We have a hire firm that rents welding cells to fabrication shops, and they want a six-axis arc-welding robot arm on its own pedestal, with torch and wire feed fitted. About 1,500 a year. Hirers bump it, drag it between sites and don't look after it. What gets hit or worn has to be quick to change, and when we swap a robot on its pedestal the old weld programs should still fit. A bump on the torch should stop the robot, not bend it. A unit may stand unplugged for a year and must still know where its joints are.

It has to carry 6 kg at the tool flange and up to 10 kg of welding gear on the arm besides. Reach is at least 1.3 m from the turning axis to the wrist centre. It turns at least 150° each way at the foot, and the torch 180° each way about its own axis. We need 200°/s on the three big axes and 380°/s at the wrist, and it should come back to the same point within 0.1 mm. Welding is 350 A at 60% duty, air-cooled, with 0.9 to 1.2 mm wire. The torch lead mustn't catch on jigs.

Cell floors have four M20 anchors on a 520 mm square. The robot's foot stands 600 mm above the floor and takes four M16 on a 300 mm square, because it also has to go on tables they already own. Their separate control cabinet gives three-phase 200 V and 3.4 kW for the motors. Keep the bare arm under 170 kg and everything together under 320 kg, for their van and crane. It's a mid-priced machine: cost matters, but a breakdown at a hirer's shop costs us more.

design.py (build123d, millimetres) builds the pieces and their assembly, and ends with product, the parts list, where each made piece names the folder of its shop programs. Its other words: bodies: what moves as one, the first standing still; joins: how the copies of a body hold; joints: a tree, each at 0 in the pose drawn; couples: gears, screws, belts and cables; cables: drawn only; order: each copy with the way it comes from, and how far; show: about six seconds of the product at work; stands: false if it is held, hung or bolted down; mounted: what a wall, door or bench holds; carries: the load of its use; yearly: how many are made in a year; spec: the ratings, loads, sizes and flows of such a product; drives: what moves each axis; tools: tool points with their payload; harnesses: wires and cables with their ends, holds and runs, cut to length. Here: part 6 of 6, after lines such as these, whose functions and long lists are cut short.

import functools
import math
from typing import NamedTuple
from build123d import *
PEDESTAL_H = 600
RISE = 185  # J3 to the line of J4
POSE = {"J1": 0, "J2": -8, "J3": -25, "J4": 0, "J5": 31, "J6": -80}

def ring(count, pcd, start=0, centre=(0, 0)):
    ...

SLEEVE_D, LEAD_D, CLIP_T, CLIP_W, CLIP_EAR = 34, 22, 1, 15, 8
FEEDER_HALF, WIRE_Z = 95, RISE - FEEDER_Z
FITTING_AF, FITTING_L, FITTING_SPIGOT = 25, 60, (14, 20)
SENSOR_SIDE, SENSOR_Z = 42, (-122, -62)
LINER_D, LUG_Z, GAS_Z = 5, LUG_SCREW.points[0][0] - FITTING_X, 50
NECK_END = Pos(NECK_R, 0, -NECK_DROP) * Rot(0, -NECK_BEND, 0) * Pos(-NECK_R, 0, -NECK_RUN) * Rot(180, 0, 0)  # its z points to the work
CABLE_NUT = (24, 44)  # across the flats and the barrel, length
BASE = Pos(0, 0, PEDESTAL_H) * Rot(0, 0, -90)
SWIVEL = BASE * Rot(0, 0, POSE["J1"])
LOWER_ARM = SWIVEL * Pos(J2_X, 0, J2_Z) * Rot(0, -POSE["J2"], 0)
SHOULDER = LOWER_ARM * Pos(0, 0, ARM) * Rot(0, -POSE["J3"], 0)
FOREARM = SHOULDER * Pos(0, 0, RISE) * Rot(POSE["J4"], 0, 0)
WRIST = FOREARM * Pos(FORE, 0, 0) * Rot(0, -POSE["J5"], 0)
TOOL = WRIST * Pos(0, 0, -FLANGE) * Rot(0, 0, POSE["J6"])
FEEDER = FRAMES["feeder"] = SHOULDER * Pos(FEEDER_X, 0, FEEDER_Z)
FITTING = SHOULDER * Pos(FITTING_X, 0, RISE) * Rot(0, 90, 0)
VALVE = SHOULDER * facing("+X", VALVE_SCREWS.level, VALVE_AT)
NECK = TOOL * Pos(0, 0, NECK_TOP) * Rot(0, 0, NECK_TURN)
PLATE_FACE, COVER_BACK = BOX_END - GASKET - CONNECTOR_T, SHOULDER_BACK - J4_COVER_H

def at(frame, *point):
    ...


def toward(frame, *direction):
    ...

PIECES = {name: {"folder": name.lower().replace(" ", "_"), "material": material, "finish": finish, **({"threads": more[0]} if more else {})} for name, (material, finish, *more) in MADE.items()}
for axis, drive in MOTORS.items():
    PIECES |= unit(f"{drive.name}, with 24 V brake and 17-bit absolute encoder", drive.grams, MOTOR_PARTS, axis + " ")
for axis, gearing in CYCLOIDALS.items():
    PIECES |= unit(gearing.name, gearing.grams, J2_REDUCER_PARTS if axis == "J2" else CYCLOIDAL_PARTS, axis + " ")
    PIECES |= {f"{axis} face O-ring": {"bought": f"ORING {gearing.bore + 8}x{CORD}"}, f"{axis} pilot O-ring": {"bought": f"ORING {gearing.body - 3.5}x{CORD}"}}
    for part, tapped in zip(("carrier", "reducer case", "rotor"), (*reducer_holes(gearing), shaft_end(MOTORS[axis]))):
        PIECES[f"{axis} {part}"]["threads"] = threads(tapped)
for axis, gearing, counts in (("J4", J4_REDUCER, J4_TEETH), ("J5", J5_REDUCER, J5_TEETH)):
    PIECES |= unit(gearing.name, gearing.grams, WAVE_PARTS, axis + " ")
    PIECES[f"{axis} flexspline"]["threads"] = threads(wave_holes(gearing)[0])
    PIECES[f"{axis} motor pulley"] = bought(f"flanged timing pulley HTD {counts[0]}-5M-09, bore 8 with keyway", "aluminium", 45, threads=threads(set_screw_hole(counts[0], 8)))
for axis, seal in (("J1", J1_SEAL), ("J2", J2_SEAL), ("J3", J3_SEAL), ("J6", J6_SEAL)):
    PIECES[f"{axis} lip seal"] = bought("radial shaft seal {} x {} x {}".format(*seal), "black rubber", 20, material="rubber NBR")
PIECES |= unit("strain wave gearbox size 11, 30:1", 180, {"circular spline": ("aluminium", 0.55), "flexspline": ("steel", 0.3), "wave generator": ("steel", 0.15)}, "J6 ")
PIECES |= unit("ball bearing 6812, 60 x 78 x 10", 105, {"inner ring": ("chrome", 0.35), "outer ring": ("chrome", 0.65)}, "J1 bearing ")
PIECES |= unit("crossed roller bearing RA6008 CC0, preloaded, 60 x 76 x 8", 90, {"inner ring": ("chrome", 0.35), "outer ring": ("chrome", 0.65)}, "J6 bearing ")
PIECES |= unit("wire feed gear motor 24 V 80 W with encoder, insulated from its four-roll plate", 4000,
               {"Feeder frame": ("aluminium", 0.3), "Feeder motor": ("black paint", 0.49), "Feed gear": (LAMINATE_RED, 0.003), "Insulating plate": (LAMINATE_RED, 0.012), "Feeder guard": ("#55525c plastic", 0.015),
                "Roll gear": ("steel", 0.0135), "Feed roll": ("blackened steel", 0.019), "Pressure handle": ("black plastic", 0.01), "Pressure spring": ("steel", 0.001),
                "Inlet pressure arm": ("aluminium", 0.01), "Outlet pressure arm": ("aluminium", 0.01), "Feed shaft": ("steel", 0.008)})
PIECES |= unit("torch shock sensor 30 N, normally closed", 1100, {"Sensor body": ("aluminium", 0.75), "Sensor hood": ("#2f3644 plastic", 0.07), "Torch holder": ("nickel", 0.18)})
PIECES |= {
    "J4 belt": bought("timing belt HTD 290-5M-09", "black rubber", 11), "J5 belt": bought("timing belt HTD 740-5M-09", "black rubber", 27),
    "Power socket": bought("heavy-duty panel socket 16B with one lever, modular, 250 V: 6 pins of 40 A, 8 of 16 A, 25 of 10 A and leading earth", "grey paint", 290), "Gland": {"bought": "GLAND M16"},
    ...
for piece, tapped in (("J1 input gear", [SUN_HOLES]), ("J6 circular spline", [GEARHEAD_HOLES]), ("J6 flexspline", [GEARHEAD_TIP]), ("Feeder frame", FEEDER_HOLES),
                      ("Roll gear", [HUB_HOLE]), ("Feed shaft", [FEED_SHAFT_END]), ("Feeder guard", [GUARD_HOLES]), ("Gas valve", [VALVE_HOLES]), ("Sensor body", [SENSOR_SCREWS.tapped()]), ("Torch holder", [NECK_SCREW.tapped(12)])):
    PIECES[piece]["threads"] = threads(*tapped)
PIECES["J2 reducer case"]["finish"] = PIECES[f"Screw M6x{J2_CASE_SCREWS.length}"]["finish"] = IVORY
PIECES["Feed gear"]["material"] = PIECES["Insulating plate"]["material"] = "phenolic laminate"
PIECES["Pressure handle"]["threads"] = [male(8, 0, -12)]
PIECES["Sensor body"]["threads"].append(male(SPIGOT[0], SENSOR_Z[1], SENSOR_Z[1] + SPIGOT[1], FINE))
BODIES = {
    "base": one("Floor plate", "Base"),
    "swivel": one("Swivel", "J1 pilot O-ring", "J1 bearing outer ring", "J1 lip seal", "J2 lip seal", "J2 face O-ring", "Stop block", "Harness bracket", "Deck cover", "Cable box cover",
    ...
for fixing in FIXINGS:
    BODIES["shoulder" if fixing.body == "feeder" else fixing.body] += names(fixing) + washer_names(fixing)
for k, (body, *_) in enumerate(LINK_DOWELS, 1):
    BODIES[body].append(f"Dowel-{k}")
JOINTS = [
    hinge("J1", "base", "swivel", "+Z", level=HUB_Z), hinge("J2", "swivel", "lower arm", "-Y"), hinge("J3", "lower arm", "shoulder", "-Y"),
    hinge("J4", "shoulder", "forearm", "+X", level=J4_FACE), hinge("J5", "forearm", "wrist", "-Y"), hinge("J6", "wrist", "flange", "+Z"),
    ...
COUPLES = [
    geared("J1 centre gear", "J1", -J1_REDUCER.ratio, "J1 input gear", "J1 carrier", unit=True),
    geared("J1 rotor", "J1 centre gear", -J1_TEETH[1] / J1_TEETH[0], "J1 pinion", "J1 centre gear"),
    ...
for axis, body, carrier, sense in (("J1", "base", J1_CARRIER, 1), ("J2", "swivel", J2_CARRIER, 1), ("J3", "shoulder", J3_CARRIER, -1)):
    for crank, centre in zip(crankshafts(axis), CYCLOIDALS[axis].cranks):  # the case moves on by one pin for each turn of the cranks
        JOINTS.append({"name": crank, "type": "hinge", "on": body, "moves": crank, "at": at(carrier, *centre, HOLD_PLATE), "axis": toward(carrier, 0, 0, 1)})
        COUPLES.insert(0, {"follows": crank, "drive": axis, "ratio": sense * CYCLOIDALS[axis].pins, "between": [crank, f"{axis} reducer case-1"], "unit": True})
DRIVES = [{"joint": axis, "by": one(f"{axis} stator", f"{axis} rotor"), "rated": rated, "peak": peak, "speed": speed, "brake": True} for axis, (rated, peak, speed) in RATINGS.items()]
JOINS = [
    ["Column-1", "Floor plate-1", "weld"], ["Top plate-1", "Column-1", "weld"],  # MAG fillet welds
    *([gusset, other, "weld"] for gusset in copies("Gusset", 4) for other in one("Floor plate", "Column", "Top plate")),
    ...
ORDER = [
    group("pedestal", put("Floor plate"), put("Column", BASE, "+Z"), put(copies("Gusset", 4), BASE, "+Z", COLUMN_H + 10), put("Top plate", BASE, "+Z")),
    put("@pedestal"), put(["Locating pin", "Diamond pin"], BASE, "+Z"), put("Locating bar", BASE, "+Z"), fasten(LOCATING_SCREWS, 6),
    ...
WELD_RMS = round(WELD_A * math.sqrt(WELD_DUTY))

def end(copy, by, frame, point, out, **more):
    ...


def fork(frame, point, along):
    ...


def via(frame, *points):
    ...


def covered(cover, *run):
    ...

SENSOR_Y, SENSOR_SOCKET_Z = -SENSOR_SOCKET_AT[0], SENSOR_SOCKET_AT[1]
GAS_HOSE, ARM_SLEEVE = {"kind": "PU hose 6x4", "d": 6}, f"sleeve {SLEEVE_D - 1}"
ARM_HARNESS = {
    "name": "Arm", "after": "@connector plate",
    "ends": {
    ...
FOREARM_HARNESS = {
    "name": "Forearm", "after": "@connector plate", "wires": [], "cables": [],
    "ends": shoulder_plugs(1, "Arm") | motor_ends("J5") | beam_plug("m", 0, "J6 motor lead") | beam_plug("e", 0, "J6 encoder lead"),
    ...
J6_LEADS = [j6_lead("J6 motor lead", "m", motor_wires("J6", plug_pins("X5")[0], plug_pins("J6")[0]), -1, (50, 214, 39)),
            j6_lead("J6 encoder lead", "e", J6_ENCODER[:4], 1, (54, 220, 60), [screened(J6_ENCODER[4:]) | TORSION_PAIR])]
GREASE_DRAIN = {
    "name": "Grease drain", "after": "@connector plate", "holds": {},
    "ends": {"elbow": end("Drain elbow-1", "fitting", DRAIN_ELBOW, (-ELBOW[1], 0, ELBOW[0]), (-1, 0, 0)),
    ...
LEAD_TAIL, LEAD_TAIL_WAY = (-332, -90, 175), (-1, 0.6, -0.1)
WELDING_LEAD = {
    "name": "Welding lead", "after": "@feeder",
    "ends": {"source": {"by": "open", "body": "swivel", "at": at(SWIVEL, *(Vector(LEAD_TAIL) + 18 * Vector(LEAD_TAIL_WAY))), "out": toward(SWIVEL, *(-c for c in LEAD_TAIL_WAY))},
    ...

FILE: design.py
# The torch cable comes made up, with a union nut at each end: six fine-stranded torsion ropes laid round a PTFE gas tube, and the two leads of the shock sensor.
# The ropes bear 380 degrees each way over their free length; J4 and J6 together ask 360. The gas tube takes no twist: it turns in an O-ring at each end.
# Its steel liner, of the neck liner's size, leaves the gas a ring 1 mm wide in that tube. It is not drawn
ROPES, REAR_BREAKOUT, BREAKOUT = 6, 35, 15


def torch_end(copy, nut, frame, z):
    return end(copy, "fitting", frame, (0, 0, z), (0, 0, 1), drawn=nut, pins={str(k): at(frame, *p, z) for k, p in enumerate(ring(ROPES, 15), 1)})

NUT_TOP, REAR_NUT_TOP = SENSOR_Z[1] + CABLE_NUT[1], FITTING_L + CABLE_NUT[1]
TORCH_CABLE = {
    "name": "Torch",
    "ends": {"feeder": torch_end("Power fitting-1", "Torch cable nut-2", FITTING, REAR_NUT_TOP), "torch": torch_end("Sensor body-1", "Torch cable nut-1", TOOL, NUT_TOP),
             "plug": end("Sensor socket-1", "M12 4", SHOULDER, (COVER_BACK - 14, SENSOR_Y, SENSOR_SOCKET_Z), (-1, 0, 0), row=toward(SHOULDER, 0, 0, 1), exit=toward(SHOULDER, 0, -1, 0), fitted_in_place=True),
             # The sensor has short leads with a connector each
             "switch": end("Sensor body-1", "screw", TOOL, (-SENSOR_SIDE / 2, 0, SENSOR_Z[1] - 10), (-1, 0, 1), row=toward(TOOL, 0, 1, 0), pitch=2)},
    "holds": {"rear": fork(FITTING, (0, 0, REAR_NUT_TOP + REAR_BREAKOUT), (0, 0, 1)), "front": fork(TOOL, (0, 0, NUT_TOP + BREAKOUT), (0, 0, 1))},
    "runs": [covered("brown sleeve", "feeder", REAR_BREAKOUT, "rear", 720, *via(FOREARM, (200, -4, -4), (400, 0, 10), (560, 5, 65), (650, 5, 45)), *via(WRIST, (0, 0, -40)), "front", BREAKOUT, "torch"),
             covered("sleeve", "plug", 145, *via(SHOULDER, (30, 5, 212), (COVER_BACK, 0, RISE + 17)), "rear"), covered("sleeve", "front", 88, *via(TOOL, (-18, 0, -16), (-27, 0, -45)), "switch")],
    "wires": [*(["WELD", f"feeder.{k}", f"torch.{k}", "10 mm2 silicone flex black", round(WELD_RMS / ROPES)] for k in range(1, ROPES + 1)),
              ["SHOCK1", "plug.1", "switch.1", "AWG22 PTFE flex brown", 0.02], ["SHOCK2", "plug.2", "switch.2", "AWG22 PTFE flex white", 0.02]],
    "cables": [{"kind": "PTFE hose 8x6", "d": 8, "from": "feeder", "to": "torch"}],
}
GAS_LINE = {
    "name": "Gas", "after": "@feeder",
    "ends": {"valve": end("Gas valve-1", "fitting", VALVE, (-25, 0, 16), (-1, 0, 0)), "nipple": end("Gas nipple-1", "fitting", FITTING, (0, FITTING_AF / 2 + 16, GAS_Z), (0, 1, 0))},
    "holds": {},
    "runs": [covered("sleeve", "valve", 425, *via(SHOULDER, (-185, -42, 75), (-140, 0, 88), (-110, 55, 70), (-30, 85, 130), (22, 65, 182)), "nipple")],
    "cables": [GAS_HOSE | {"from": "valve", "to": "nipple"}],
}
HARNESSES = [ARM_HARNESS, FOREARM_HARNESS, *J6_LEADS, GREASE_DRAIN, WELDING_LEAD, GAS_LINE, TORCH_CABLE]
# What comes over the floor: the conduit that brings the filler wire from its drum, and the lead from the welding source.
CABLES = [
    {"d": 9, "finish": "#2f7d68 plastic", "through": [
        ["shoulder", at(FEEDER, -FEEDER_HALF - 44, 0, WIRE_Z), toward(FEEDER, -1, 0, 0)], ["shoulder", at(FEEDER, -FEEDER_HALF - 170, -10, WIRE_Z - 60), toward(FEEDER, -0.5, 0, -1)],
        ["lower arm", at(LOWER_ARM, -300, -20, 630), toward(LOWER_ARM, -0.2, 0, -1)],
        ["swivel", at(SWIVEL, -343, -20, 369), toward(SWIVEL, -0.3, 0, -1)], ["base", at(BASE, -520, -20, 10 - PEDESTAL_H), toward(BASE, -1, 0, -0.3)]]},
    {"d": LEAD_D, "finish": "black rubber", "through": [
        ["swivel", at(SWIVEL, *LEAD_TAIL), toward(SWIVEL, *LEAD_TAIL_WAY)], ["base", at(BASE, -520, 40, LEAD_D - PEDESTAL_H), toward(BASE, -1, 0, -0.3)]]},
]

# ---------------------------------------------------------------- a welding cycle
def reach(seconds, *angles, **more):
    return {"move": {axis: angle - POSE[axis] for axis, angle in zip(POSE, angles)}, "seconds": seconds, **more}


SHOW = [
    reach(1.2, -50, 5, -10, -50, 40, 130),  # up, and the torch turned to the work
    reach(0.7, -23, -11, -32, -20, 49, 84),
    reach(0.4, -25, -19, -33, -25, 64, 97),  # a straight fillet seam, 900 long
    *(reach(0.8, *angles, steady=True) for angles in ((-9, -14, -37, -10, 55, 84), (6, -15, -35, 5, 51, 71), (21, -21, -28, 20, 51, 58))),
    reach(0.8, 40, 0, 0, 50, 85, 10),  # clear of the work
    reach(1.0, *POSE.values()),
]
WELDING_GEAR_G, PEDESTAL_G = 9000, 124000  # estimates: feeder, torch and leads; the pedestal

product = {
    "name": "Six-axis arc-welding robot",
    "yearly": 1500,
    "pieces": PIECES,
    "bodies": BODIES,
    "joins": JOINS,
    "joints": JOINTS,
    "couples": COUPLES,
    "drives": DRIVES,
    "tools": [{"on": "Hollow flange-1", "at": at(TOOL, 0, 0, 0), "payload_kg": 6}],
    "harnesses": HARNESSES,
    "cables": CABLES,
    "order": ORDER,
    "show": SHOW,
    "carries": [{"on": ["Shoulder-1"], "newtons": 100}, {"on": ["Hollow flange-1"], "newtons": 60}],
    "stands": False,
    "mounted": ["Floor plate-1"],
    "spec": {"grams": 145000 + WELDING_GEAR_G + PEDESTAL_G, "volts": 200, "watts": 3400,
             "flows": [{"of": "shielding gas", "bar": 2, "in": at(FITTING, 0, FITTING_AF / 2 + 14, GAS_Z), "out": at(NECK * NECK_END, 6, 0, 72), "bore": 2}]},
}
